**Background**

Rehabilitation clinics want patients who cannot stand after a stroke or spinal injury to begin stepping early. Doing this by hand takes two or three therapists. They need a mobile tilt table with robotic stepping: it brings a strapped-in patient from lying to standing while moving the legs and loading the feet.

**Goals**

- Patients up to 125 kg, 650 to 900 mm from hip to sole.
- Tilt from flat to at least 80 degrees.
- Swing each hip by at least 15 degrees, at up to 70 steps a minute.
- Load each foot with at least 400 N when upright.
- Lying surface no higher than 720 mm for transfer from a bed, and raised by at least 250 mm for the therapist.
- Back section raised by at least 10 degrees.
- A fainting patient flat within 10 s, even without power.

**Constraints**

- 80 machines a year. Works cost below EUR 16,000, with all tooling paid back by the first year's machines.
- Rolls through a 900 mm door and into a lift car 2,700 mm long. Mass at most 280 kg.
- A 125 kg adult may sit on the head end.
- 230 V socket, at most 780 W. IEC 60601-1 applies, with emergency stops in reach of patient and therapist.
- Carries the clinic's 23.6 inch monitor: 3 kg, VESA 100 x 100, four M4.
- Dry indoor rooms, six half-hour sessions a day, wiped with disinfectant.
- The maker is a medical equipment firm with its own assembly, welding and test shop. Local suppliers offer casting, moulding, machining, sheet metal, extrusion, printing, upholstery, coating and circuit boards, and catalogue drives are in easy reach.

# The design

Coordinates: y runs from the foot end toward the head, z up from the floor, in mm.

**What the patient asks of each axis**

1. **Load cases.** The patient weighs 1,226 N, and one leg counts as 15 kg. Four cases size the machine: lying flat at the start of the tilt, standing upright over the foot end, the whole weight on one foot (1,250 N), and someone sitting on the head end.

**Getting upright from a low bed**

2. **Tilt axis near the feet, at y 573, z 527.** An axis near the hips would balance the patient. But the foot box reaches to y 116, about 1,090 mm from such an axis. Even with 300 mm of lift used first, the lying surface would start near 900 mm, against the 720 allowed. From y 573 the box hangs only 457 mm below the axis, in an open well of the base. The pads lie at 645 mm. The price is a heavier tilt drive, and a rule that tilting starts only after 100 mm of lift, so that toes clear the foot plate.

3. **Tilt drive.** Lying flat, the patient makes about 1,060 N m about the axis; couch and frame add an estimated 500. A 15 kN actuator on an arm of 166 mm gives 2,490 N m. It screws out 236 of its 240 mm, and its arm is still 88 mm when upright.

4. **Flat without power.** The actuator has a damped quick release, worked by a lever on the couch. Upright, the patient's weight lies past the axis and holds the frame on its buffers with about 314 N m. Two gas springs push it back: 2 x 1,500 N x 0.135 m = 405 N m.

5. **Lift by two lever pairs.** Telescopic columns need height to retract into. The platform has none: its rails lie 125 mm off the floor, so that the 403 mm tilt actuator fits under the frame. Levers 250 mm long fold down into the base and rise 300 mm; a tie rod keeps them in step. About 290 kg moves, patient included, which takes 2,845 N x 0.234 m = 666 N m at the bottom. The 10 kN actuator gives 855 there. With the levers level it is 711 against 920.

**Stepping without widening the machine**

6. **Thigh drives under the seat.** Drives at the hip joints would align best. Each is 194 mm long from the servo's end to the belt guard's screws, so two beside the 620 mm pads make about 1,010 mm: too wide for the door, and in the way of a side transfer. Under the seat, the arm's axis lies about 215 mm below the hip. Each cuff therefore slides 100 mm on a rail in its arm and keeps its place on the thigh.

7. **Torque at the arm.** With the patient flat, a leg at the arm's tip needs 147 N x 0.249 m = 37 N m, and about 3 more to reverse it at 70 steps a minute. The strain wave reducer is rated 67 N m, 157 at peak. At ratio 100 the 3,000 rpm servo gives 180 degrees/s; the step needs 46. A pin in a slot ends the swing 2 degrees beyond the working range. Both output bearings sit in one bolted unit, so the welded couch frame aligns nothing.

8. **Sprung pedals.** Driven pedals would mean two more servos and reducers, which the cost aim rules out. A tension spring pulls each pedal toward the head with 140 N at its stop and about 700 N after 120 mm. Couch position and pedal setting decide how far the leg draws it. Each pedal runs on a profile rail, since it moves with every step.

9. **The post through the lid.** Each pedal stands on a blade in a 10 mm slot. The blade is 6 mm thick and 40 deep. With the pedal at its highest, 1,250 N acts 232 mm above the narrow part: 290 N m / 1,600 mm³ = 181 MPa. That calls for S355; S235 would leave a factor of only 1.3. An 8 mm index pin sets the length in 20 mm steps and works in shear at 25 MPa.

10. **A heel that gives.** Two die springs, 22 mm each side of the ankle pin, centre the foot: 2 x 116 N/mm x 22² is about 2 N m a degree.

**Someone on the head end**

11. **Frames.** A person 100 mm in from the end, with the couch, bends the two 60 x 30 x 3 beams with about 2,050 N m at the yoke: 144 MPa, and 152 at the very edge, against S235's yield of 235. Curved rests steady the flat frame. The back frame is smaller, 30 x 30 x 4. At its pad screw holes it would see about 190 MPa with the person at the very edge, so it is S355. A person 100 mm in asks 818 N m of the back actuator, and the back itself about 50. At the very edge the two make about 990, which is 100 more than an 8 kN actuator holds with its 890. So it is a 10 kN one, which gives 890 x 10/8 = 1,112 N m. It has the lift actuator's gear case and motor, and clears the servo above it by about 5 mm. Closed it may be 210 mm long, 160 more than its stroke; the 15 kN tilt actuator has 163.

**Making 80 a year**

12. **No moulds for the machine's own pieces.** A housing mould at EUR 40,000 would add EUR 500 to each of the first 80 machines. So:
   - Frames: sawn tube and laser-cut plate, welded in jigs; pivot eyes reamed in line afterwards, because welding moves them.
   - Covers: laser-cut, bent or rolled DC01, powder coated. The foot plate and head deck are stainless, for shoes and disinfectant.
   - Side covers: one 6063 extrusion, 1,779 mm long; the same piece fits both sides.
   - Drive parts: turned or milled 6061 and 42CrMo4.
   - Belt guard: printed PETG.
   - Bought: actuators, servos, reducers, rails, castors, displays and moulded foot bindings.

13. **Shims instead of tight welding.** Washers at the pivots and plates behind the couch's guide blocks take up the width of the welded frames.

**Power and cables**

14. Mains stays in the head end of the base. Only 48 and 24 V cross the joints. The looms follow the rear lift lever, climb ducts on the tilt legs and pass round the tilt axis in a loop. Self-locking actuators need no power to hold. Five stop buttons cut all six drives; the patient's two are wired through the thigh drives' cables. Safety edges under the platform's rims and switch mats under the back pad reverse a closing gap.

**Assembly**

1. Weld, ream and coat the frames.
2. Hang levers and both large actuators in the platform, lower it into the base, then shim and pin it.
3. Fit side covers, bulkhead, hood and rests, then the tilting frame with its pedal rails.
4. Build both thigh drives on the bench and hang them under the couch; screw on the patient's two stop buttons; lower the couch over its guide blocks, shim it and screw it on.
5. Fit pedals, tray, looms, end covers, column, displays and harness.

**Service**

- Each thigh drive hangs as one unit by the screws of its motor plate, which are reached once the seat pad is off. The actuator under the drive must come off first.
- The leads between the electrical units end in keyed plugs.
- Four screws hold the foot box lid, but pedals, post bars and index levers must come off first, as its slots are closed.

**Check against the brief**

- Patient 125 kg: met by the sums above; to be proved by load test.
- Hip to sole 650 to 900 mm: met, 565 to 1,035 with the hip under the lap belt.
- Tilt 80 degrees: met, 90.
- Hip swing 15 degrees: to be tested with a dummy; about 18 expected. The low axis costs the rest of the arm's 25.
- 70 steps a minute: met on speed. Torque to be tested: pressing the leg straight again against the pedal's spring can come near the rated 67 N m, so the torque over a whole step has to be worked out first.
- 400 N on each foot: to be tested; about 450 expected for the shortest leg after the pedal's own weight.
- Surface at most 720 mm, raised 250: met, 645 and 300. It is still well above a wheelchair seat.
- Back 10 degrees: met, 15. Downward it reaches 10 degrees only at the longest couch setting, 4 at the shortest.
- Flat within 10 s: missed if the tablet has been swung back in over the pedals, as told below. Otherwise to be tested; estimate 5 s.
- Door 900 mm: met, about 815 over castors, column stop button and monitor cable, with castors trailing and the tablet swung inward.
- Lift car 2,700 mm: met, 2,410.
- Mass 280 kg: not shown yet. The budget is 230 kg, but the pieces add up nearer 256, which leaves only 24 for errors in that sum; to be weighed.
- Adult on the head end: not shown. With the back level and the weight 100 mm in from the edge, the tilt axis sees 1,927 + 500 = about 2,430 N m against 2,490, and the 500 is an estimate. At the very edge the back actuator sees about 990 N m against its 1,112, but the tilt axis sees about 2,550, more than its drive gives. What the curved rests take of it has to be worked out from their stiffness and proved by load test; if it is too little, the tilt actuator needs a longer arm or more force.
- 780 W: to be tested; lifting a leg takes only about 32 W, but the supplies could give 1,000 + 200 + 100 = 1,300, so all that can run at once has to be added up.
- Emergency stops in reach: missed for patients with the thickest thighs, as told below; otherwise to be tested for patient and therapist. The therapist has two on the machine's left side and a third on the handset with its 2 m lead, held or parked on the housing. The patient reaches none of these: the nearer fixed one lies at least 1,165 - 780 = 385 mm beyond a lying patient's hip and 345 mm below the pad. So the couch has a stop button beside each thigh, as a stroke may spare only one arm. They lie 1,315 - 1,185 = 130 mm from the hip toward the knee, 5 mm lower than the pads' top, in series with the three. Whether a weak arm reaches and presses them has to be tried. Thick thighs can cover or press them: the leg loops allow 850 mm round, or about 270 mm wide, so two such thighs side by side reach 270 mm from the middle, and the buttons' heads lie 231 to 271 mm from it. By that sum they are covered, so the buttons must move at least 40 mm outward or get another place.
- IEC 60601-1, disinfectant and life at six sessions a day: to be tested. The standard's tensile safety factors must be calculated beforehand for all that carries the patient.
- Monitor: met on the fit, VESA 100 x 100 with four M4. That the arm carries 3 kg isn't shown; its rating has to be asked of its maker.
- Cost: not costed. Prices have to be summed against the EUR 16,000, with the side covers' extrusion die and the welding jigs spread over the first 80 machines. Sprung pedals, welded frames, bought drives and the absence of moulds serve it.
- Lift and tilt run only with the tablet swung clear of the left pedal, which is a nuisance. The quick release heeds no switch, so a tablet swung back in over an upright patient's pedals can meet the left foot as it rises, and keep the frame from sinking flat. The tablet arm must therefore get a lock that opens only with the frame flat. Its bolt, which a spring must keep shut without power, its place at the arm's root and what draws it have to be worked out; the model doesn't have this lock.

design.py (build123d, millimetres) builds the pieces and their assembly, and ends with product, the parts list, where each made piece names the folder of its shop programs. Its other words: bodies: what moves as one, the first standing still; joins: how the copies of a body hold; joints: a tree, each at 0 in the pose drawn; stops: copies that meet at the end of a range; loops: pins that close a linkage; couples: gears, screws, belts and cables; followers: pushed along until they touch; springs: their two ends; cables: drawn only; order: each copy with the way it comes from, and how far; show: about six seconds of the product at work; slings: cloth or cord fast to two bodies; carries: the load of its use; yearly: how many are made in a year; spec: the ratings, loads, sizes and flows of such a product; drives: what moves each axis; tools: tool points with their payload; unit: two parts of one bought reducer or screw. Part 1 of 6:

FILE: design.py
"""Robotic leg rehabilitation system: a mobile tilt table with servo-driven thigh arms and sprung pedals.

x runs across, y toward the head, z up. Handed pieces take side = 1 (at +x, the right) or -1.
"""

from functools import cache
from math import acos, asin, atan2, cos, degrees, hypot, radians, sin, sqrt, tan

from build123d import *


SIDES = (1, -1)
PX, NX, PY, NY, UP, DOWN = (1, 0, 0), (-1, 0, 0), (0, 1, 0), (0, -1, 0), (0, 0, 1), (0, 0, -1)
PITCH = {3: 0.5, 4: 0.7, 5: 0.8, 6: 1, 8: 1.25, 10: 1.5, 12: 1.75, 16: 2, 24: 3}
CLEAR = {3: 3.4, 4: 4.5, 5: 5.5, 6: 6.6, 8: 9}
CLINCH = {4: (5.4, 7.9), 5: (6.4, 8.7)}  # shank, body
RIVET_NUT = {4: (6, 9, 3), 5: (7, 10, 3), 6: (9, 12, 4)}  # barrel, length as set, depth without thread
SHEET, PLUG_H = 1.5, 10

# Base
BASE_HALF, BASE_FRONT, BASE_BACK, BASE_TOP, SKIRT_Z = 390, 10, 2010, 200, 54
BASE_MID = (BASE_FRONT + BASE_BACK) / 2
END_LEN, END_R = 110, 40
COVER_IN, COVER_WALL, LIP_Z, LIP_NOTCH = 311, 3, 186, (52, 10)
TUBE_X, TUBE_Z, TUBE_W, TUBE_H = 344, 172, 60, 50
TUBE_IN, TUBE_OUT, TUBE_TOP, TUBE_LOW = TUBE_X - TUBE_W / 2, TUBE_X + TUBE_W / 2, TUBE_Z + TUBE_H / 2, TUBE_Z - TUBE_H / 2
END_TUBE_Y, END_TUBE_W = 65, 80
BAY_FRONT, BAY_BACK = 1595, BASE_BACK - END_LEN  # electrical bay
HEAD_TUBE_Y, HEAD_TAB_X, HEAD_CORNER, HEAD_CROWN = BAY_BACK + 15, 235, (BASE_HALF, 60, 55), (120, 0, 400)
HEAD_SLANT = atan2(HEAD_CORNER[1], BASE_HALF - HEAD_CROWN[0])
LIP_SCREW_Y, LIP_SCREW_Z = (224, 466, 1554, 1796), 191
TAB_X, TAB_SCREW_Y, TAB_T = 220, 50, 4
TAB_SCREWS = [(s * x, y) for x, y in ((TAB_X, TAB_SCREW_Y), (HEAD_TAB_X, HEAD_TUBE_Y)) for s in SIDES]
FOOT_PLATE_T, DECK_FRONT, DECK_BAR_Y = 6, 1530, 1580
PLATE_SCREWS = [(-290, 34), (-290, 92), (0, 34), (330, 34), (360, 92)]
DECK_SCREWS = [(x, HEAD_TUBE_Y) for x in (-290, 0, 290)]
DECK_BAR_SCREWS = (-250, 250)
CASTOR_X, CASTOR_Y, CASTOR_D, CASTOR_TRAIL = 352, 170, 125, 45
CASTORS = [(CASTOR_X, CASTOR_Y, 16), (CASTOR_X, 2 * BASE_MID - CASTOR_Y, 122), (-CASTOR_X, CASTOR_Y, 90), (-CASTOR_X, 2 * BASE_MID - CASTOR_Y, 90)]
ARCH_HALF, ARCH_TOP, ARCH_R = 118, 140, 85

# Lift: two levers and a tie rod under the platform
LIFT, LEVER, LEVER_Z, LEVER_Y, LEVER_D, LEVER_X, RAIL_X = 300, 250, 85, (710, 1230), 40, 292, 195
LEVER_RISE = TUBE_Z - LEVER_Z
LEVER_RUN = sqrt(LEVER**2 - LEVER_RISE**2)
LEVER_SWING = degrees(asin(LEVER_RISE / LEVER) + asin((LIFT - LEVER_RISE) / LEVER))
CRANK, CRANK_ANGLE, TIE_X, LIFT_X = 92, 115, 140, -60
CRANK_PIN = (CRANK * cos(radians(CRANK_ANGLE)), CRANK * sin(radians(CRANK_ANGLE)))
SADDLE_H, SADDLE_BOLT, JOURNAL_D, LINER_D, LINER_FLANGE = 28, 30, 39.8, 44, 2
LEVER_T, SHIM_T, LOWEST_TILTING = 10, 3, 24  # the last in degrees of lever: 100 mm of lift
JOURNAL_X, SLEEVE_X = (RAIL_X - 16, RAIL_X + 15.5 + LINER_FLANGE), LEVER_X + LEVER_T / 2 + SHIM_T + 0.5
LUG_T, LUG_X, EYE_W, PIN_D = 8, 14.5, 20, 12
CABLE_BAR, BASE_CABLE_BAR, CABLE_BAR_Y = 64, 74, (930, 1040)

# Platform and housing
RAIL_Z, RAIL_FRONT, RAIL_BACK, RAIL_TOP, RAIL_LOW = 150, 650, 1515, 175, 125
CROSS_Y, BEARER_Y = 835, (1377, 1502)
WALL_Y, WALL_LOW, HOOD_HALF, HOOD_TOP, HOOD_KNEE, HOOD_FOOT, HOOD_BACK, STRIP_BACK = 623, 70, 309, 425, 725, 957, 1409, 1526
WALL_SCREWS = [(x, 82) for x in (-257, -122, 122, 257)]
POST_SCREW_Z, BUFFER_X, BUFFER_Z, BUFFER_SEAT = 400, 236, 130, 11
STRUT_SCREWS = [(s * RAIL_X, POST_SCREW_Z) for s in SIDES]
HOOD_SCREWS = [(s * x, y) for s in SIDES for x, y in ((257, 637), (280, 688))]
STRIP_SCREW_X, DUCT, DUCT_RISE = (-100, 100), (105, 200), 42.5
REST_X, REST_Y, REST_KNEE, REST_BOLT_Y = 212, 1405, 310, (1438, 1472)
EDGE_W = 10  # safety edges under all four rims of the platform

# Tilting frame and foot box
PIVOT_Y, PIVOT_Z, TILT = 573, 527, 90
PIVOT_WASHER_T, HINGE_WASHER_T = 3.5, 3  # shims, shifted from one side of the bushes to the other as the welded frames need
BOX_HALF, BOX_FRONT, BOX_R, BOX_TOP, BOX_ROLL_Y = 250, 116, 42, 613, 725
BEAM_X, BEAM_W, BEAM_H, BEAM_FRONT, BEAM_BACK = 235, 30, 60, 163, 1585
BEAM_LOW, BEAM_TOP, BEAM_IN = PIVOT_Z - BEAM_H / 2, PIVOT_Z + BEAM_H / 2, BEAM_X - BEAM_W / 2
YOKE_Y, TOE_TUBE_Y = 743, 134
SLOT_X, SLOT_Y, SLOT_W = 115, (139, 594), 10
LID_SCREW_Y, FLOOR_SCREW_Y = (260, 690), (200, 660)
HANDLE_Y, HANDLE_SPAN = 788, 96
HANDLE_STUD_Y, HANDLE_SCREW_Y = HANDLE_Y - HANDLE_SPAN / 2, HANDLE_Y + HANDLE_SPAN / 2
GUIDE_Y, GUIDE_SCREW_Y = (845, 1605), [*range(890, 1500, 120), 1560]
TILT_FOOT, TILT_EYE = (770, 75), (YOKE_Y, 477)  # actuator eyes as (y, z)
RETURN_X, RETURN_ARM, RETURN_FROM, RETURN_STROKE, SPRING_BAR_T = 42, 135, 70, 50, 12  # two gas springs, which the frame meets from 70 degrees on
STRIKER_R, STRIKER_H, RETURN_BODY, RETURN_Z = 16, 10, 85, PIVOT_Z - RETURN_ARM
LIFT_FOOT, LIFT_EYE = (880, 150), (LEVER_Y[1] + CRANK_PIN[0], LEVER_Z + CRANK_PIN[1])
REACH_FOOT, REACH_EYE, BACK_EYE, SMALL_X = (YOKE_Y, 450), (1275, 450), (1505, 455), 85
ACTUATOR_SIZES = {  # half the gear case, diameters of tube, rod and motor, the motor's offset and its end
    "Lift": (30, 48, 30, 58, 62, 185), "Tilt": (32, 52, 35, 62, 66, 205), "Leg length": (25, 38, 25, 46, 50, 150), "Back": (30, 48, 30, 58, 62, 185)}
RELEASE_BOSS = ((0, 17, -36), PY)  # on the tilt actuator's rod

# Pedals
TRACK_X, TRACK_TUBE_X, TRACK_Y, TRACK_Z = 83, 98, (150, 710), 527  # inside of the foot box
TRACK_SCREW_Y = [TRACK_Y[0] + 10 + 60 * k for k in range(10)]
SLED_Z, SLED_T, RUNNER_Y, RUNNER_HOLES = 555, 8, (300, 400), [(-16, 0), (16, 0)]
SLIDER_Z, SLIDER_Y, SLIDER_BLOCK_Y, SLIDER_BLOCK_HOLES = SLED_Z - 1 - SLED_T, (352, 626), 670, [(x, y) for x in (-16, 16) for y in (-16, 16)]
PEDAL_STROKE, SETTING, INDEX_Y, INDEX_STEP, INDEX_LIFT, FINGER_HALF = 120, 200, 380, 20, 8, 14
SETTING_STOPS = [(137, INDEX_Y - FINGER_HALF - 4.25), (137, INDEX_Y + SETTING + FINGER_HALF + 4.25)]
STOP_TAB_Y, SLIDER_TAB_H, BUFFER_H, PEDAL_BUFFER_X, PEDAL_BUFFER_Z = 470, 34, 20, 150, 524
PEDAL_BUFFERS = [(STOP_TAB_Y + SLED_T / 2 + BUFFER_H, -1), (STOP_TAB_Y - PEDAL_STROKE - SLED_T / 2 - BUFFER_H, 1)]  # y of the base, and the way it faces
SPRING_X, SPRING_Z, SPRING_EYE_R, PEDAL_SPRING, PEDAL_SPRING_D = 151, 586, 10, 280, 38
SPRING_Y = (YOKE_Y - 18 - PEDAL_SPRING, YOKE_Y - 18)
BLADE_T, POST_Y, POST_Z, POST_W = 6, (264, 309), (626, 842), 20
POST_SCREWS, CLAMP_AT, PEDAL_HEIGHT = [(276, 652), (296, 652)], (290, 818), (0, 46)  # the height's range
BLADE_SCREW = (286, 703)  # between the bars
POST_EDGE, POST_SINK, GUIDE_PIN_AT, GUIDE_PIN_OUT, GUIDE_PIN_DEPTH = 1.5, 6.5, (CLAMP_AT[0], 774), 5.5, 12
ANKLE_Y, ANKLE_Z, ANKLE_RANGE, ANKLE_SPRING_Z = 339, 766, 20, 22
ROCKER_HALF, ROCKER_BACK, LOCK_AT, SPACER_AT, LOCK_DEPTH = 31.3, 30, (-8, -20), (18, 103), 8
ANKLE_SPRING, ANKLE_SPRING_D, SEAT_T, SEAT_SHANK, WELD_ROOM = 44, 25, 1.5, 6, 6  # the springs and their seats
ANKLE_FLOOR, ANKLE_SLOT = ROCKER_BACK - ANKLE_SPRING - 2 * SEAT_T, 27
NUT_RELIEF, NUT_RELIEF_AT = 4, [(s * 15, -27.5) for s in SIDES]
CELL_T, CELL_Z, CELL_HALF = 12, 25, 67
CELL_SCREWS, SOLE_SCREWS = [(s * 15, CELL_Z + w * 57) for s in SIDES for w in SIDES], [(s * 20, CELL_Z + w * 15) for s in SIDES for w in SIDES]
SOLE_Y, SOLE_T, SHELL_HALF, SHELL_WALL, SHELL_T = ROCKER_BACK + 3 + CELL_T, 6, 68, 7, 10
TOE_STRAP, ANKLE_STRAP = (94, 40, 24, 96), (-12, 56, 38, 146)  # height on the sole, width, screw and crown from the sole
BUCKLE_Y, LADDER_END = {TOE_STRAP: 54, ANKLE_STRAP: 90}, 50  # from the sole; the ladder's end from its buckle

# Couch
REACH = 150
BLOCK_H, BLOCK_SHIM = 25, 2
COUCH_X, COUCH_T, COUCH_Y, COUCH_TOP = BOX_HALF + BLOCK_H + BLOCK_SHIM, 6, (1145, 1606), 582
COUCH_BAR_Y, COUCH_BAR_W, COUCH_TUBE_Y, COUCH_LOW, DRIVE_SINK = 1265, 60, 1430, 562, 6.5
BLOCK_Y, BLOCK_HOLES = (1228, 1566), [(y, z) for y in (-14, 14) for z in (-18, 18)]
RELEASE_AT, RELEASE_DROOP, RELEASE_TURN, RELEASE_DRUM = (1590, 489), 25, 70, 9  # the drum draws 11 mm of wire
RELEASE_SCREWS, RELEASE_SHEATH, RELEASE_W = [(-19, -1), (-31, -1)], (-38, RELEASE_DRUM), 14  # from the lever's axis
PATIENT_STOP, PATIENT_STOP_SOCKET, PATIENT_STOP_HOLES = (239, 1185), ((-28, 0, 0), DOWN), [(10, -22), (10, 22)]  # stop buttons beside the thighs
HINGE_Y, HINGE_Z, BACK_X, BACK_END, BACK_RANGE = 1478, 567, 157, 2170, (-10, 15)
BACK_CROSS_Y, BACK_SCREW_Y, HINGE_LUG_X, BACK_WALL = (1515, 2135), (1660, 2050), 23.5, 4
PAD_HALF, PAD_TOP, BOARD_T, SEAT_Y, BACK_PAD_Y = 310, 645, 12, (1236, 1465), (1486, 2245)
FRONT_SEAT_SCREWS, SEAT_SCREWS = ([(s * x, y) for s in SIDES] for x, y in ((140, COUCH_BAR_Y), (205, COUCH_TUBE_Y)))
SEAM_Z = 627
MAT_AT, MAT_SIZE, MAT_SINK = (245, 1640), (100, 280, 5), 4  # switch mats under the back pad, over the ends of beams and guides
STRAP_X, STRAP_FOOT_Z, ANCHOR_X, ANCHOR_Z = 100, 565, 215, 572  # the anchors between the pads

# Harness
LAP_Y, PELVIC_Y, CHEST_Y, SHOULDER_PAD_Y, RING_Y, ADJUSTER_Y, BELT_Z = 1315, 1401, 1545, 1649, 1698, 2210, PAD_TOP + 2
CHEST_W, CHEST_TOP, SHOULDER_PAD_L, FOLD = 90, 50, 70, 6.2  # FOLD: from one layer of a folded strap to the next
RING_L, RING_Z = 50, (7 + FOLD / 2, 3 + FOLD / 2)  # its two bars, above the pad
RING_DIP = asin((RING_Z[0] - RING_Z[1]) / RING_L)
BELT_RING_X, BELT_RING_R, BELT_SLIDE_X, RING_TAB = 155, 23, -205, (10, 22)

# Thigh drives
THIGH_X, THIGH_Y, THIGH_Z, THIGH_W, STEP_ANGLE = 88, 1205, 520, 56, 25
BRACKET_X, HOUSING_X, FLANGE_X, SPLINE_X, PLATE_X, PULLEY_X = 44, 117, 144, 162, 170, 183
PLATE_T, BELT_SPAN, PULLEY_D, REDUCTION = 12, 140, 38.2, 100
PLATE_SCREW_Y = (1250, 1280, 1418, 1440)
OUTPUT_SEAT, SUPPORT_SEAT = 46.98, 34.98  # bearings 6005 and 6003: pressed into their housings, and the output shaft slides in them
INPUT_SEAT, PILOT_SEAT = 28.01, 16.01  # bearings 6001 and 688: pressed onto the input shaft, and they slide in their seats
END_PLAY, WAVE_SPRING_H, INPUT_FLOOR = 0.3, 1.5, 10.5
REGISTER_D, REGISTER_H, BRACKET_BORE, BRACKET_OPEN, BRACKET_NOSE, BRACKET_SINK = 86, 3, 58, -8, 30, 30
SUPPORT_HOLES = [(37.5 * cos(radians(a)), 37.5 * sin(radians(a))) for a in (-75, 0, 75)]
GUARD_R, GUARD_H, GUARD_WALL, GUARD_SCREWS = 24.6, 30.4, 1.6, [(55, 0), (85, 0)]
SPLINE_HOLES = [(37.5 * cos(radians(a + 22.5)), 37.5 * sin(radians(a + 22.5))) for a in range(0, 360, 45)]
CUP_HOLES = [(15 * cos(radians(a)), 15 * sin(radians(a))) for a in range(0, 360, 45)]
MOTOR_HOLES = [(35 * cos(radians(a + 45)), 35 * sin(radians(a + 45))) for a in range(0, 360, 90)]
AMPLIFIER_X, AMPLIFIER_HOLES = 105, (-40, 40)
CUFF_Y, CUFF_Z, CUFF_RANGE, CUFF_SCREW_Y, STALK_SCREW_Z = 956, 622, 15, (20, 42), (546, 580)
ARM_TOP, ARM_LOW, ARM_FLOOR, ARM_SINK = 8, -26, -15, 5.5
CUFF_TRAVEL, CUFF_BLOCK_Y, CUFF_BLOCK_L, CUFF_BLOCK_H, END_PAD_T = 100, 36, 57, 24, 5  # the cuff's slide in the arm
CUFF_BLOCK_HOLES, CUFF_RAIL_HOLES = [(x, y) for x in (-13, 13) for y in (-13, 13)], [(0, y) for y in (-60, 0, 60)]
CUFF_RAIL_Y, CUFF_RUN = CUFF_Y + CUFF_BLOCK_Y + CUFF_TRAVEL / 2, CUFF_TRAVEL + CUFF_BLOCK_L
CUFF_SPACER, CUFF_CLAMP_T = (10, 3), 5
STOP_PIN_R, STOP_SLEEVE_D, STOP_SLOT_DEPTH, OVERTRAVEL, SPIGOT_D, SPIGOT_H = 33, 14, 10, 2, 20, 3.5
STOP_PIN_AT = (-STOP_PIN_R * cos(radians(STEP_ANGLE / 2)), -STOP_PIN_R * sin(radians(STEP_ANGLE / 2)))

# Column and displays
COLUMN_AT, COLUMN_D, COLUMN_Z = (-340, 62), 100, (TUBE_TOP + FOOT_PLATE_T, 1026)
COLUMN_BOLTS, COLUMN_WAY = [(x, y) for x in (-22, 22) for y in (-20, 26)], (0, 3)
MAST_SCREWS, COLUMN_EXIT_Z, GAS_PIVOT, GAS_EYE = [(-27, 0), (27, 0)], 965, (3, 82), 14
ELBOW_AT, RISER_AT, FOREARM_Z, HEAD_Z, MAST_TOP = (-238, -129), (-46, -51), 1202, 1418, 1305
MONITOR_AT, MONITOR_YAW, MONITOR_TILT, MONITOR_BACK = (-30, 76, 1429), 7, -4, 34
MONITOR_HALF, MONITOR_TOP, RISER_OFFSET = 266, 159, 20
MONITOR_PLUG = (88, -21, -122)
VESA_HOLES = [(x, z + 10) for x in (-50, 50) for z in (-50, 50)]
TABLET_ROOT, TABLET_ARM, TABLET_YAW, TABLET_PARKED, TABLET_Z, TABLET_SCREW_Z = (-340, 142), 225, 77, 40, 1021, (965, 987)
PARK_AT, PARK_Z, PARK_SCREWS = (-28, 14), TABLET_Z - 30, [(-9, 3), (1, 3)]  # from the root of the tablet arm
STOP_Z, STOP_TURN, STOP_AT, HANDSET_AT = 900, 140, (780, 300), (660, 280)  # the plug stays 60 above the side cover
HANDSET_REST, COIL_Z = (715, 345), 206

# Electrical tray: each unit's place and size
TRAY_HALF, TRAY_Z, TRAY_SCREW_X, TRAY_SCREW_Z = 235, 72, (-190, 190), 170
UNITS = {
    "Servo supply": ((115, 1665), (218, 105, 63)),
    "Actuator control box": ((-125, 1660), (190, 90, 50)),
    "Battery": ((-145, 1765), (150, 85, 48)),
    "Logic supply": ((30, 1744), (104, 40, 62)),
    "Computer": ((165, 1825), (125, 125, 45)),
    "Safety relay": ((-160, 1852), (114, 70, 23)),
    "Actuator contactor": ((-77, 1852), (45, 75, 60)),
}
SOCKETS = {  # on each unit's top, from its middle
    "Servo supply": {"mains": (-75, 15), "logic": (-40, 15), "contactor": (-90, -25), "48 V": (-55, 37), "frame earth": (-97, 5), "platform earth": (50, 25)},
    "Actuator control box": {"mains": (75, -25), "battery": (35, 0), "board": (55, 25), "handset": (-45, 0), "park": (-65, 15), "Lift": (-28, 18), "Leg length": (-28, -18), "Tilt": (15, 33), "Back": (-8, 33)},
    "Battery": {"contactor": (50, -15), "board": (25, 25)},
    "Logic supply": {"mains": (42, 0), "board": (-20, 0)},
    "Computer": {"board": (-45, 41), "video": (-32, -48), "monitor": (-15, -48), "tablet": (2, -48)},
    "Safety relay": {"48 V": (42, 12), "board": (42, -10), "housing stop": (-20, -22), "column stop": (-25, 5), "right drive": (22, -22), "left drive": (15, -2), "coil": (20, 24)},
    "Actuator contactor": {"mains in": (11, -27), "mains out": (-11, -27), "battery in": (-11, 0), "battery out": (11, 0), "coil": (0, 27)},
}
TRAY_SIDE_SCREWS = [(TRAY_HALF - 12, z) for z in (92, 132)]
BAY_MID, ENTRY_Z, ENTRY_HALF, ENTRY_WAYS = (BAY_FRONT + BAY_BACK) / 2, 170, 60, range(-50, 51, 10)
BOARD_PLUGS = {"supply": (-36, -41), "control box": (-8, -41), "sensors": (30, -41), "computer": (36, 41), "relay": (-36, 41), "battery": (-50, 14)}
BOARD_AT, BOARD_SIZE, BOARD_HOLES = (10, 1820), (120, 100), [(x, y) for x in (-55, 55) for y in (-45, 45)]
INLET_Z, EARTH_X, BOND_X = 104, 45, 100
PLATFORM_BOND, FRAME_BOND = (150, 95), (-120, PIVOT_Z)  # earth screws as (x, z)
SENSOR_AT, SENSOR_SIZE, WAY_X, WAY_PITCH = (0, 620), (70, 90, 22), 154, 7
SENSOR_SOCKETS = {"right": ((20, -45, 12), NY), "left": ((-20, -45, 12), NY), "loom": ((35, 0, 15), PX), "inclinometer": ((0, 45, 12), PY)}
AMPLIFIER_SOCKETS = {"loom": ((-55, 0, 17), NX), "motor": ((-47, 0, 34), UP), "stop": ((45, 0, 34), UP)}
ACTUATOR_SOCKETS = {"Lift": ((62, 0, 20), DOWN), "Tilt": ((66, 0, 205), UP), "Leg length": ((50, 23, 105), PY), "Back": ((-30, 0, 57), NX)}
MAT_SOCKET = ((-30, 0, 35), NX)  # on the back actuator
SERVO_SOCKET, INCLINOMETER_SOCKET, HANDSET_LEAD = ((28, 0, -134), PX), ((0, -18, 11), NY), 50
YOKE_WAYS = [(WAY_X, -1), (-WAY_X, -1), (0, 1), (-WAY_X, 1)]  # x, and the face toward foot or head
LANES, LOOP_Z = (240, 248, 256, 263, 270, 276), (496, 540)  # x of the looms along the lift; z of their loop round the tilt axis
COLUMN_LANES = [(-8, 0), (-2.5, 0), (3, 0), (8.5, 0), (0, 7)]  # of the leads in the grommet under the column


# ---------------------------------------------------------------- sketches and features

def outline(points):
    """A closed figure through (u, v) points; a third number rounds that corner."""
    corners = []
    for before, p, after in zip([points[-1], *points], points, [*points[1:], points[0]]):
        here, r = Vector(*p[:2]), p[2] if len(p) > 2 else 0
        a, b = (Vector(*before[:2]) - here).normalized(), (Vector(*after[:2]) - here).normalized()
        half = acos(max(-1, min(1, a.dot(b)))) / 2
        corners.append([here + a * (r / tan(half)), here + (a + b).normalized() * (r / sin(half) - r), here + b * (r / tan(half))] if r else [here])
    with BuildSketch() as figure:
        with BuildLine():
            for corner, following in zip(corners, [*corners[1:], corners[0]]):
                if len(corner) == 3:
                    ThreePointArc(*corner)
                if (corner[-1] - following[0]).length > 1e-5:
                    Line(corner[-1], following[0])
        make_face()
    return figure.sketch


def strip(points, t):
    """The section of a strip of thickness t along a centre line; a third number is that bend's inside radius."""
    ways = [(Vector(*b[:2]) - Vector(*a[:2])).normalized() for a, b in zip(points, points[1:])]
    faces = {1: [], -1: []}
    for p, a, b in zip(points, [ways[0], *ways], [*ways, ways[-1]]):
        across = Vector(-(a + b).Y, (a + b).X) / (1 + a.dot(b))
        for side in faces:
            q = Vector(*p[:2]) + across * (side * t / 2)
            faces[side].append((q.X, q.Y, p[2] + t * (side * a.cross(b).Z < 0) if len(p) > 2 else 0))
    return outline(faces[1] + faces[-1][::-1])


def panel(u0, u1, v0, v1, r=0):
    return outline([(u0, v0, r), (u1, v0, r), (u1, v1, r), (u0, v1, r)])


def lever(r0, end, r1):
    """A link from an eye of radius r0 at the origin to one of radius r1 at end."""
    length, turn = hypot(*end), degrees(atan2(end[1], end[0]))
    c = (r0 - r1) / length
    s = sqrt(1 - c * c)
    with BuildSketch() as figure:
        with BuildLine():
            ThreePointArc((r0 * c, r0 * s), (-r0, 0), (r0 * c, -r0 * s))
            Line((r0 * c, -r0 * s), (length + r1 * c, -r1 * s))
            ThreePointArc((length + r1 * c, -r1 * s), (length + r1, 0), (length + r1 * c, r1 * s))
            Line((length + r1 * c, r1 * s), (r0 * c, r0 * s))
        make_face()
    return figure.sketch.rotate(Axis.Z, turn)


def hexagon(across_flats):
    return outline([(across_flats / sqrt(3) * cos(radians(a)), across_flats / sqrt(3) * sin(radians(a))) for a in range(0, 360, 60)])


def pad(figure, axis, a, b, mode=Mode.ADD):
    """Extrudes a figure along an axis from a to b. Its (u, v) are (y, z), (x, z) or (x, y)."""
    plane, way = {"x": (Plane.YZ.offset(a), PX), "y": (Plane.XZ.offset(-a), PY), "z": (Plane.XY.offset(a), UP)}[axis]
    extrude(plane * figure, amount=abs(b - a), dir=Vector(way) * (1 if b > a else -1), mode=mode)


def pocket(figure, axis, a, b):
    pad(figure, axis, a, b, Mode.SUBTRACT)


def spot(axis, point, at):
    u, v = point
    return {"x": (at, u, v), "y": (u, at, v), "z": (u, v, at)}[axis]


def aim(point, way):
    """The place at a point whose z points that way."""
    return Location(Plane(point, z_dir=way))


def boss(axis, points, d, a, b, mode=Mode.ADD):
    with Locations(*[aim(spot(axis, p, (a + b) / 2), spot(axis, (0, 0), 1)) for p in points]):
        Cylinder(d / 2, abs(b - a), mode=mode)


def holes(axis, points, d, a, b):
    boss(axis, points, d, a, b, Mode.SUBTRACT)


def turned(profile, mode=Mode.ADD):
    """Revolves a (radius, z) profile about z."""
    revolve(Plane.XZ * outline(profile), Axis.Z, mode=mode)


def shaped_holes(axis, points, at, way, profile):
    with BuildPart() as tool:
        turned(profile)
    with Locations(*[aim(spot(axis, p, at), spot(axis, (0, 0), way)) for p in points]):
        add(tool.part, mode=Mode.SUBTRACT)


def blind_threads(axis, points, d, at, depth):
    """Tapped holes from the face at "at"; the depth's sign gives their way."""
    core, deep = round(d - PITCH[d] + 0.01, 1) / 2, abs(depth) + 3 * PITCH[d]
    shaped_holes(axis, points, at, depth, [(0, 0), (d / 2, 0), (d / 2, abs(depth)), (core, abs(depth)), (core, deep), (0, deep + 0.6 * core)])


def lead_in(axis, point, d, at, way):
    """The chamfer at the mouth of a bore."""
    shaped_holes(axis, [point], at, way, [(0, 0), (d / 2 + 0.5, 0), (d / 2, 0.5), (0, 0.5)])


def countersinks(axis, points, d, at, depth):
    """Holes for ISO 10642 screws."""
    r, head = CLEAR[d] / 2, 1.12 * d
    shaped_holes(axis, points, at, depth, [(0, 0), (head, 0), (r, head - r), (r, abs(depth)), (0, abs(depth))])


def socket(point, way, d=12):
    """A keyed socket with its plug, on the face of a bought unit"""
    with BuildPart() as plug:
        turned([(0, -2), (d / 2 + 1.5, -2), (d / 2 + 1.5, 3), (d / 2, 3), (d / 2, PLUG_H - 1), (d / 2 - 1, PLUG_H), (0, PLUG_H)])
        pad(panel(-1, 1, 0, d / 2 + 1), "z", 3, PLUG_H - 3)
    with Locations(aim(point, way)):
        add(plug.part)


def box_tube(w, h, wall, axis, a, b):
    pad(panel(-w / 2, w / 2, -h / 2, h / 2, wall + 1), axis, a, b)
    pocket(panel(-w / 2 + wall, w / 2 - wall, -h / 2 + wall, h / 2 - wall, 1), axis, a, b)


def moved(points, origin):
    """Figure points measured from another origin."""
    return [(p[0] - origin[0], p[1] - origin[1], *p[2:]) for p in points]


def symmetric(half):
    return [*half, *[(-p[0], *p[1:]) for p in half[::-1]]]


def sleeve(d, bore, length, edge=0.5):
    with BuildPart() as part:
        turned([(bore / 2 + edge, 0), (d / 2 - edge, 0), (d / 2, edge), (d / 2, length - edge), (d / 2 - edge, length), (bore / 2 + edge, length), (bore / 2, length - edge), (bore / 2, edge)])
    return part.part


def flat(figure, t, eyes=(), axis="x"):
    """A plate of thickness t about its middle plane, with holes (u, v, diameter)."""
    with BuildPart() as part:
        pad(figure, axis, -t / 2, t / 2)
        for u, v, d in eyes:
            holes(axis, [(u, v)], d, -t / 2, t / 2)
    return part.part


def band(points, t, width, axis="y"):
    with BuildPart() as part:
        pad(strip(points, t), axis, -width / 2, width / 2)
    return part.part


# ---------------------------------------------------------------- standard parts

@cache
def make_screw(standard, d, length):
    r, tip = d / 2, min(0.12 * d, 0.6)
    shank = [(0, -length), (r - tip, -length), (r, tip - length)]
    with BuildPart() as part:
        if standard == "ISO4762":
            head = {3: 5.5, 4: 7, 5: 8.5, 6: 10, 8: 13}[d] / 2
            turned([*shank, (r, 0), (head, 0), (head, 0.9 * d), (head - 0.1 * d, d), (0, d)])
            pocket(hexagon({3: 2.5, 4: 3, 5: 4, 6: 5, 8: 6}[d]), "z", 0.45 * d, d)
        elif standard == "ISO7380":
            head = {3: 5.7, 4: 7.6, 5: 9.5, 6: 10.5, 8: 14}[d] / 2
            turned([*shank, (r, 0), (head, 0), (head, 0.1 * d), (0.8 * head, 0.36 * d), (0.45 * head, 0.55 * d), (0, 0.55 * d)])
            pocket(hexagon(0.6 * d), "z", 0.22 * d, d)
        elif standard == "ISO10642":
            turned([*shank, (r, -0.62 * d), (1.12 * d, 0), (0, 0)])
            pocket(hexagon(0.6 * d), "z", -0.44 * d, 0)
        elif standard == "ROD":
            turned([*shank, (r, -tip), (r - tip, 0), (0, 0)])
        elif standard == "ISO4026":
            turned([*shank, (r, 0), (0, 0)])
            pocket(hexagon(0.5 * d), "z", -0.65 * d, 0)
        else:
            turned([*shank, (r, 0), (0, 0)])
            pad(hexagon(13), "z", 0, 5.3)
    return part.part


def make_lock_nut():
    with BuildPart() as part:
        pad(hexagon(13), "z", 0, 6.8)
        turned([(4, 6.8), (6.1, 6.8), (5.2, 9.2), (4, 9.2)])
        holes("z", [(0, 0)], 8, 0, 9.2)
    return part.part


def make_nut(d, across_flats, height):
    with BuildPart() as part:
        pad(hexagon(across_flats), "z", 0, height)
        holes("z", [(0, 0)], d, 0, height)
    return part.part


def make_clinch_nut(d):
    shank, body = CLINCH[d]
    with BuildPart() as part:
        turned([(d / 2, -0.9), (shank / 2, -0.9), (shank / 2, 0), (body / 2, 0), (body / 2, 2), (d / 2, 2)])
    return part.part


def make_rivet_nut(d):
    # Flush with the wall at z = 0; drawn without the bulge that setting raises behind the wall
    barrel, length, plain = RIVET_NUT[d]
    with BuildPart() as part:
        turned([(d / 2, -length), (barrel / 2 - 0.2, -length), (barrel / 2, 0.5 - length), (barrel / 2, 0), (d / 2 + 0.2, 0), (d / 2 + 0.2, -plain), (d / 2, -plain)])
    return part.part


def make_stud():
    with BuildPart() as part:
        turned([(0, 0), (2, 0), (2, 11.52), (1.55, 12), (0, 12)])
    return part.part


def make_dowel(d, length):
    with BuildPart() as part:
        turned([(0, 0), (0.4 * d, 0), (d / 2, 0.1 * d), (d / 2, length - 0.1 * d), (0.4 * d, length), (0, length)])
    return part.part


def make_ring(d, bore, width):
    with BuildPart() as part:
        turned([(bore / 2, 0), (d / 2, 0), (d / 2, width), (bore / 2, width)])
    return part.part


def make_inner_ring(bore, d, width):
    land, race = bore / 2 + 0.16 * (d - bore), 0.05 * (d - bore)
    with BuildPart() as part:
        add(make_ring(2 * land, bore, width))
        revolve(Plane.XZ * panel(land - race, land, 0.35 * width - 0.05, 0.65 * width + 0.05), Axis.Z, mode=Mode.SUBTRACT)
    return part.part


def make_outer_ring(bore, d, width):
    land, race = bore / 2 + 0.16 * (d - bore) + 0.3, 0.05 * (d - bore)
    with BuildPart() as part:
        add(make_ring(d, 2 * land, width))
        turned([(land - race, 0.35 * width), (land, 0.35 * width), (land, 0.65 * width), (land - race, 0.65 * width)])
    return part.part


def make_e_clip(groove, d, t):
    with BuildPart() as part:
        turned([(groove / 2, 0), (d / 2, 0), (d / 2, t), (groove / 2, t)])
        pocket(panel(0, d, -0.42 * groove, 0.42 * groove), "z", 0, t)
    return part.part


def make_circlip(groove, d, t=1.2):
    """DIN 471."""
    with BuildPart() as part:
        turned([(groove / 2, 0), (d / 2, 0), (d / 2, t), (groove / 2, t)])
        pocket(panel(0, d, -2, 2), "z", 0, t)
    return part.part


def make_bush(bore, d, length, flange, t):
    """A flanged bush; its flange lies from z = 0 up."""
    with BuildPart() as part:
        turned([(bore / 2, t - length), (d / 2 - 0.4, t - length), (d / 2, t - length + 0.8), (d / 2, 0), (flange / 2, 0), (flange / 2, t), (bore / 2, t)])
    return part.part


def make_tee_nut(d, flange, barrel, length, t):
    with BuildPart() as part:
        turned([(d / 2, -length), (barrel / 2, -length), (barrel / 2, 0), (flange / 2, 0), (flange / 2, t), (d / 2, t)])
    return part.part


def make_pin(d, grip, groove, width):
    """A headed pin, 0.05 under its size, with a clip groove one grip below the head."""
    r, head, end = d / 2 - 0.025, d / 2 + 3, -grip - width - 3
    with BuildPart() as part:
        turned([(0, end), (r - 1, end), (r, end + 1), (r, -grip - width), (groove / 2, -grip - width), (groove / 2, -grip), (r, -grip), (r, 0), (head, 0), (head, 3.5), (head - 0.5, 4), (0, 4)])
    return part.part


EYE_GRIP, HINGE_GRIP, LEVER_GRIP, PIVOT_GRIP, ANKLE_GRIP, CUFF_GRIP = 37.5, 55.6, 89.3, 72.8, 69, 50.4


def make_eye_pin():
    return make_pin(PIN_D, EYE_GRIP, 9, 1.15)


def make_hinge_pin():
    return make_pin(PIN_D, HINGE_GRIP, 9, 1.15)


def make_ankle_pin():
    return make_pin(PIN_D, ANKLE_GRIP, 9, 1.15)


def make_cuff_pin():
    return make_pin(8, CUFF_GRIP, 6, 0.75)


def make_lever_pin():
    return make_pin(20, LEVER_GRIP, 19, 1.3)


def make_pivot_pin():
    return make_pin(25, PIVOT_GRIP, 23.9, 1.3)


def make_actuator(name):
    """Rear eye at the origin, about x: gear case, motor and outer tube along z."""
    shortest = SHORTEST[name]
    half, tube, rod, motor, offset, long = ACTUATOR_SIZES[name]
    with BuildPart() as part:
        pad(outline([(-14, -14, 14), (14, -14, 14), (14, 20), (-14, 20)]), "x", -EYE_W / 2, EYE_W / 2)
        pad(panel(-half, offset + half, -half, half, half - 6), "z", 20, 72)
        boss("z", [(0, 0)], tube, 72, shortest - (48 if name == "Tilt" else 35))
        boss("z", [(offset, 0)], motor, 72, long)
        for plug in [ACTUATOR_SOCKETS[name]] + [MAT_SOCKET] * (name == "Back"):
            socket(*plug)
        holes("z", [(0, 0)], rod + 0.2, 30, shortest)
        holes("x", [(0, 0)], PIN_D + 0.05, -EYE_W, EYE_W)
    return part.part


def make_actuator_rod(name):
    """Front eye at the origin; the rod runs toward -z."""
    with BuildPart() as part:
        pad(outline([(-12, -24), (12, -24), (12, 12, 12), (-12, 12, 12)]), "x", -EYE_W / 2, EYE_W / 2)
        boss("z", [(0, 0)], ACTUATOR_SIZES[name][2], 34 - SHORTEST[name], -24)
        holes("x", [(0, 0)], PIN_D + 0.05, -EYE_W, EYE_W)
        if name == "Tilt":  # the quick release's abutment for the Bowden cable
            with Locations(aim(*RELEASE_BOSS)):
                Cylinder(5, 2 * PLUG_H)
    return part.part


def make_castor_stem():
    with BuildPart() as part:
        turned([(0, -40), (7, -40), (7, -6), (20, -6), (20, 0), (6, 0), (6, 29), (5, 30), (0, 30)])
    return part.part


def make_castor_body():
    """Origin on the floor under the stem; the wheels trail toward +x."""
    axle = (CASTOR_TRAIL, CASTOR_D / 2)
    with BuildPart() as part:
        boss("y", [axle], 121, -13, 13)
        pad(outline([(-20, 62), (45, 62), (45, 122), (20, 128), (-20, 128)]), "y", -13, 13)
        turned([(0, 126), (22, 126), (22, 138), (20, 141), (0, 141)])
        pad(outline([(-17, 70), (-44, 82, 2), (-43, 88, 2), (-17, 84)]), "y", -12, 12)  # brake pedal
        holes("z", [(0, 0)], 14.1, TUBE_LOW - 41, TUBE_LOW)
        holes("y", [axle], 12.1, -13, 13)
    return part.part


def make_castor_wheels():
    half = [(6, 13.3), (52, 13.3), (52, 37), (49, 39), (25, 41), (0, 41.5)]
    with BuildPart() as part:
        turned([*half, *[(r, -z) for r, z in half[::-1]]])
    return part.part


def make_castor_tyre():
    with BuildPart() as part:
        turned([(52, 14), (CASTOR_D / 2, 14, 5), (CASTOR_D / 2, 37, 7), (52, 37)])
    return part.part


# ---------------------------------------------------------------- base

def make_side_tube(side):
    with BuildPart() as part:
        box_tube(TUBE_W, TUBE_H, 3, "y", END_TUBE_Y + END_TUBE_W / 2 - BASE_MID, BAY_BACK - BASE_MID)
        holes("x", [(y + LEVER_RUN - BASE_MID, 0) for y in LEVER_Y], 28, -TUBE_W, TUBE_W)
        holes("z", [(side * (CASTOR_X - TUBE_X), s * (BASE_MID - CASTOR_Y)) for s in SIDES], 25, -TUBE_H, TUBE_H)
        holes("x", [(y - BASE_MID, LIP_SCREW_Z - TUBE_Z) for y in LIP_SCREW_Y], 3, -side * TUBE_W, 0)
    return part.part


def make_foot_end_tube():
    column = (-COLUMN_AT[0], END_TUBE_Y - COLUMN_AT[1])
    with BuildPart() as part:
        box_tube(END_TUBE_W, TUBE_H, 3, "x", -TUBE_OUT, TUBE_OUT)
        holes("z", [(s * TAB_X, TAB_SCREW_Y - END_TUBE_Y) for s in SIDES], RIVET_NUT[5][0], -TUBE_H, 0)
        holes("z", moved(PLATE_SCREWS, (0, END_TUBE_Y)), RIVET_NUT[5][0], 0, TUBE_H)
        holes("z", moved(COLUMN_BOLTS, column), CLEAR[8], 0, TUBE_H)
        holes("z", moved(COLUMN_BOLTS, column), 15, -TUBE_H, 0)  # the heads pass the lower wall
        holes("z", moved([COLUMN_WAY], column), 25, 0, TUBE_H)
    return part.part


def make_head_end_tube():
    with BuildPart() as part:
        box_tube(30, TUBE_H, 3, "x", -TUBE_OUT, TUBE_OUT)
        holes("z", [(s * HEAD_TAB_X, 0) for s in SIDES], RIVET_NUT[5][0], -TUBE_H, 0)
        holes("z", moved(DECK_SCREWS, (0, HEAD_TUBE_Y)), 3, 0, TUBE_H)
        holes("y", [(x, TRAY_SCREW_Z - TUBE_Z) for x in TRAY_SCREW_X], RIVET_NUT[5][0], -30, 0)
        holes("y", [(BOND_X, 0)], RIVET_NUT[4][0], 0, 30)
    return part.part


def make_middle_tube():
    with BuildPart() as part:
        box_tube(30, 35, 3, "x", -TUBE_IN, TUBE_IN)
        holes("y", [(x, TRAY_SCREW_Z - (TUBE_TOP - 12 - 35 / 2)) for x in TRAY_SCREW_X], RIVET_NUT[5][0], 0, 30)
    return part.part


def make_deck_bar():
    return flat(panel(-300, 300, -10, 10), 12, [(x, 0, 3) for x in DECK_BAR_SCREWS], "z")


def make_castor_socket():
    return sleeve(25, 12, TUBE_H, 1)


def make_pin_sleeve():
    return sleeve(28, 20.03, TUBE_OUT - SLEEVE_X)


def arch(y):
    return outline([(y - ARCH_HALF, 0), (y + ARCH_HALF, 0), (y + ARCH_HALF, ARCH_TOP, ARCH_R), (y - ARCH_HALF, ARCH_TOP, ARCH_R)])


def side_cover_section():
    inner, under = COVER_IN - BASE_HALF, BASE_TOP - COVER_WALL
    return [(0, SKIRT_Z), (0, BASE_TOP, 3), (inner, BASE_TOP, 2), (inner, LIP_Z), (inner + COVER_WALL, LIP_Z), (inner + COVER_WALL, under), (-COVER_WALL, under), (-COVER_WALL, SKIRT_Z)]


SIDE_COVER_HALF = BASE_MID - BASE_FRONT - END_LEN - 0.5


def lip_notch(end):
    return Pos(end * SIDE_COVER_HALF, LIP_Z) * panel(-LIP_NOTCH[0], LIP_NOTCH[0], -LIP_NOTCH[1], LIP_NOTCH[1], 6)


def make_side_cover():
    # An aluminium profile, as the brake folds no sheet of this length
    with BuildPart() as part:
        pad(outline(side_cover_section()), "y", -SIDE_COVER_HALF, SIDE_COVER_HALF)
        for s in SIDES:
            pocket(arch(s * (BASE_MID - CASTOR_Y)), "x", -COVER_WALL, 0)
            pocket(lip_notch(s), "x", COVER_IN - BASE_HALF, COVER_IN - BASE_HALF + COVER_WALL)
        holes("x", [(y - BASE_MID, LIP_SCREW_Z) for y in LIP_SCREW_Y], CLEAR[3], COVER_IN - BASE_HALF, COVER_IN - BASE_HALF + COVER_WALL)
    return part.part


def make_foot_end_cover():
    x, y = BASE_HALF - SHEET / 2, SHEET / 2
    with BuildPart() as part:
        pad(strip([(-x, END_LEN), (-x, y, END_R - SHEET), (x, y, END_R - SHEET), (x, END_LEN)], SHEET), "z", SKIRT_Z, TUBE_TOP)
        pocket(arch(CASTOR_Y - BASE_FRONT), "x", -BASE_HALF, BASE_HALF)
    return part.part


def head_bow(inset):
    """The right half of the base's bowed head end, measured from the end's middle."""
    (x, y, r), (crown, _, crown_r) = HEAD_CORNER, HEAD_CROWN
    return [(x - inset, -END_LEN), (x - inset, -y - inset * (1 - sin(HEAD_SLANT)) / cos(HEAD_SLANT), r - 2 * inset), (crown - inset * tan(HEAD_SLANT / 2), -inset, crown_r - 2 * inset)]


def make_head_end_cover():
    with BuildPart() as part:
        pad(strip(symmetric(head_bow(SHEET / 2)), SHEET), "z", SKIRT_Z, TUBE_TOP)
        for s in SIDES:  # room for the castors to swivel
            slant = Plane((s * HEAD_CROWN[0], 0, 0), x_dir=(s * cos(HEAD_SLANT), -sin(HEAD_SLANT), 0), z_dir=(-sin(HEAD_SLANT), -s * cos(HEAD_SLANT), 0))
            extrude(slant * outline([(170, 0), (330, 0), (330, ARCH_TOP), (170, ARCH_TOP, 50)]), amount=100, both=True, mode=Mode.SUBTRACT)
        pocket(panel(-23.6, 23.6, INLET_Z - 14.1, INLET_Z + 14.1, 2), "y", -SHEET, 0)  # IEC 60320 C14 inlet
        holes("y", [(-EARTH_X, INLET_Z)], 4, -SHEET, 0)
    return part.part


FOOT_TAB_REACH = TAB_SCREW_Y - BASE_FRONT - SHEET
HEAD_TAB_REACH = (BASE_BACK - HEAD_TUBE_Y) * cos(HEAD_SLANT) - (HEAD_TAB_X - HEAD_CROWN[0]) * sin(HEAD_SLANT) - SHEET


def make_cover_tab(reach):
    """An angle from its screw under the end tube, along y, and down the inside of the cover"""
    with BuildPart() as part:
        pad(strip([(-12, -TAB_T / 2), (reach - TAB_T / 2, -TAB_T / 2, TAB_T), (reach - TAB_T / 2, -75)], TAB_T), "x", -25, 25)
        holes("z", [(0, 0)], CLEAR[5], -TAB_T, 0)
    return part.part


def make_backing_plate():
    """Inside the end tube, under the column's bolts"""
    y = END_TUBE_Y - COLUMN_AT[1]
    return flat(panel(-32, 35, y - 35.5, y + 35.5, 2), 8, [(*p, CLEAR[8]) for p in COLUMN_BOLTS] + [(*COLUMN_WAY, 32)], "z")


def make_foot_plate():
    with BuildPart() as part:
        pad(outline([(-BASE_HALF, 0, END_R), (BASE_HALF, 0, END_R), (BASE_HALF, END_LEN, 2), (-BASE_HALF, END_LEN, 2)]), "z", 0, FOOT_PLATE_T)
        countersinks("z", moved(PLATE_SCREWS, (0, BASE_FRONT)), 5, FOOT_PLATE_T, -FOOT_PLATE_T)
        column = (-COLUMN_AT[0], BASE_FRONT - COLUMN_AT[1])
        holes("z", moved(COLUMN_BOLTS, column), CLEAR[8], 0, FOOT_PLATE_T)
        holes("z", moved([COLUMN_WAY], column), 25, 0, FOOT_PLATE_T)
    return part.part


def make_head_deck():
    with BuildPart() as part:
        pad(outline(symmetric([(COVER_IN - 1, DECK_FRONT - BASE_BACK, 3), (COVER_IN - 1, -END_LEN), *head_bow(0)])), "z", 0, COVER_WALL)
        countersinks("z", moved(DECK_SCREWS + [(x, DECK_BAR_Y) for x in DECK_BAR_SCREWS], (0, BASE_BACK)), 3, COVER_WALL, -COVER_WALL)
    return part.part


def unit_holes(size):
    return [(s * (size[0] / 2 - 15), s * (size[1] / 2 - 15)) for s in SIDES]


def tray_unit_screws():
    return [(x + u, y + v) for (x, y), size in UNITS.values() for u, v in unit_holes(size)]


def make_tray():
    front, back, low = SHEET / 2, BAY_BACK - BAY_FRONT - SHEET / 2, -SHEET / 2
    top = TRAY_SCREW_Z + 12 - TRAY_Z
    with BuildPart() as part:
        pad(strip([(front, top), (front, low, SHEET), (back, low, SHEET), (back, top)], SHEET), "x", -TRAY_HALF, TRAY_HALF)
        holes("y", [(x, TRAY_SCREW_Z - TRAY_Z) for x in TRAY_SCREW_X], CLEAR[5], 0, back + 1)
        holes("z", moved(tray_unit_screws(), (0, BAY_FRONT)), CLEAR[4], -SHEET, 0)
        holes("z", moved(BOARD_HOLES, (-BOARD_AT[0], BAY_FRONT - BOARD_AT[1])), 4.2, -SHEET, 0)
        holes("y", moved(symmetric(TRAY_SIDE_SCREWS), (0, TRAY_Z)), CLEAR[4], 0, back + 1)
        holes("y", [(0, INLET_Z - TRAY_Z)], 20, back - 1, back + 1)
        holes("y", [(EARTH_X, INLET_Z - TRAY_Z)], 4, back - 1, back + 1)
    return part.part


def entry_way(margin):
    return panel(-ENTRY_HALF - margin, ENTRY_HALF + margin, ENTRY_Z - 9 - margin, ENTRY_Z + 9 + margin, 3 + margin)


def make_tray_side():
    """It shuts the mains wiring in, up to the deck; its vents keep a finger out. Its outer face is x = 0."""
    half, x = BAY_BACK - BAY_MID - 1.5 * SHEET, -SHEET / 2
    with BuildPart() as part:
        pad(strip([(-24, -half), (x, -half, SHEET), (x, half, SHEET), (-24, half)], SHEET), "z", TRAY_Z + 2, TUBE_TOP - 1)
        for y in range(-120, 121, 12):
            pocket(panel(y - 2, y + 2, 100, 145, 1.9), "x", -SHEET, 0)
        pocket(entry_way(0), "x", -SHEET, 0)
        holes("y", moved(TRAY_SIDE_SCREWS, (TRAY_HALF, 0)), CLINCH[4][0], -half - 1, half + 1)
    return part.part


def make_cable_entry():
    """It is split along its ways, so that it takes leads with their plugs on, and it grips them."""
    with BuildPart() as part:
        pad(entry_way(0), "x", -SHEET, 0)
        pad(entry_way(2), "x", -SHEET - 2, -SHEET)
        pad(entry_way(2), "x", 0, 2)
        holes("x", [(y, ENTRY_Z) for y in ENTRY_WAYS], 7.5, -SHEET - 2, 2)
    return part.part

def make_unit(name):
    size = UNITS[name][1]
    with BuildPart() as part:
        pad(panel(-size[0] / 2, size[0] / 2, -size[1] / 2, size[1] / 2, 4), "z", 0, size[2])
        holes("z", unit_holes(size), 4, 0, 8)
        for k in range(-2, 3) if size[0] > 100 else ():
            pocket(panel(14 * k - 3, 14 * k + 3, -size[1] / 3, size[1] / 3), "z", size[2] - 1, size[2])
        for at in SOCKETS[name].values():
            socket((*at, size[2]), UP)
    return part.part


def make_grommet(hole, bore, wall):
    r, lip = hole / 2, 0.57 * hole
    with BuildPart() as part:
        turned([(bore / 2, -2), (lip, -2), (lip, 0), (r, 0), (r, wall), (lip, wall), (lip, wall + 2), (bore / 2, wall + 2)])
    return part.part


def make_inlet():
    with BuildPart() as part:
        pad(panel(-25, 25, -15.5, 15.5, 3), "y", 0, 2.5)
        pad(panel(-23.5, 23.5, -14, 14, 2), "y", -45, 0)
        pad(panel(-24.2, 24.2, -5, 5), "y", -SHEET - 2, -SHEET)
        pocket(panel(-20, 4, -8, 8, 2), "y", -14, 2.5)
        pad(panel(10, 20, -8, 8, 1), "y", 2.5, 5)
    return part.part


def make_controller_board():
    with BuildPart() as part:
        pad(panel(-BOARD_SIZE[0] / 2, BOARD_SIZE[0] / 2, -BOARD_SIZE[1] / 2, BOARD_SIZE[1] / 2), "z", 0, 1.6)
        holes("z", BOARD_HOLES, 3.2, 0, 1.6)
    return part.part


def make_stop_button(wall):
    """For a 22 mm hole in a wall this deep; the mushroom head is toward +z."""
    with BuildPart() as part:
        turned([(0, -38), (10.9, -38), (10.9, -wall - 4), (11.8, -wall - 3), (11.8, -wall), (11.2, -wall), (11.2, 0), (15, 0), (15, 9), (9, 9), (9, 17), (20, 17), (20, 26, 5), (0, 29)])
    return part.part


def make_handset_plug():
    with BuildPart() as part:
        turned([(0, -14), (9.6, -14), (9.6, -SHEET - 4), (10.5, -SHEET - 3), (10.5, -SHEET), (9.9, -SHEET), (9.9, 0), (16, 0), (16, 6), (14, 6), (14, 58, 3), (9, 72, 3), (0, 72)])
    return part.part


def make_handset():
    """It clings to the housing at z = 0; a pair of keys for each actuator, and a stop button."""
    with BuildPart() as part:
        pad(panel(-25, 25, -80, 65, 12), "z", 0, 18)
        boss("z", [(s * 11, y) for s in SIDES for y in range(-39, 40, 26)], 15, 18, 19)
        boss("z", [(0, -64)], 12, 18, 23)
        boss("z", [(0, -64)], 24, 23, 30)
    return part.part


# ---------------------------------------------------------------- lift levers and platform

def make_lever_tube():
    """Precision tube, EN 10305-1. Its journals are ground once cranks and collars are welded on."""
    half = LEVER_X + LEVER_T / 2
    with BuildPart() as part:
        boss("x", [(0, 0)], LEVER_D, -half, half)
        for s in SIDES:
            holes("x", [(0, 0)], LEVER_D + 1, s * JOURNAL_X[0], s * JOURNAL_X[1])
            boss("x", [(0, 0)], JOURNAL_D, s * JOURNAL_X[0], s * JOURNAL_X[1])
        holes("x", [(0, 0)], LEVER_D - 10, -half, half)
    return part.part


def make_lever_arm():
    return flat(lever(32, (LEVER_RUN, LEVER_RISE), 22), LEVER_T, [(0, 0, LEVER_D + 0.1), (LEVER_RUN, LEVER_RISE, 23)])


def make_crank():
    return flat(lever(30, CRANK_PIN, 16), LUG_T, [(0, 0, LEVER_D + 0.1), (*CRANK_PIN, PIN_D + 0.1)])


def make_lift_crank():
    """It is cut back under its eye, where the actuator's rod comes down on it at the top of the lift."""
    figure = outline([(-30, -30, 30), (CRANK - 22, -30, 30), (CRANK + 16, -12, 16), (CRANK + 16, 16, 16), (CRANK - 12, 16, 6), (CRANK - 24, 0, 6), (28, 30, 20), (-30, 30, 30)])
    return flat(figure.rotate(Axis.Z, CRANK_ANGLE), LUG_T, [(0, 0, LEVER_D + 0.1), (*CRANK_PIN, PIN_D + 0.1)])


def make_collar():
    return flat(Sketch([Face(Wire.make_circle(27))]), 6, [(0, 0, LEVER_D + 0.1)])


def make_tie_rod():
    span = LEVER_Y[1] - LEVER_Y[0]
    top = [(-15, 15, 15), (15, 15, 10), (30, 10, 10), (span - 30, 10, 10), (span - 15, 15, 10), (span + 15, 15, 15)]
    return flat(outline([*top, *[(u, -v, r) for u, v, r in top[::-1]]]), EYE_W, [(0, 0, 14), (span, 0, 14)])


def make_cable_bar(length):
    """The looms are tied to it; the ties are not drawn"""
    return flat(panel(-length / 2, length / 2, -8, 8), 4, axis="z")


def make_saddle():
    """Half of a split bearing for the lever tube."""
    with BuildPart() as part:
        pad(panel(-40, 40, 0, SADDLE_H), "x", -15, 15)
        holes("x", [(0, 0)], LINER_D, -15, 15)
        holes("z", [(0, s * SADDLE_BOLT) for s in SIDES], 8.4, 0, SADDLE_H)
    return part.part


def make_saddle_liner():
    """Half of a flanged bush, bonded into its saddle with retaining compound."""
    with BuildPart() as part:
        add(make_bush(LEVER_D, LINER_D - 0.04, 30, 52, LINER_FLANGE))
        pocket(panel(-30, 0, -30, 30), "z", -30, LINER_FLANGE)
    return part.part
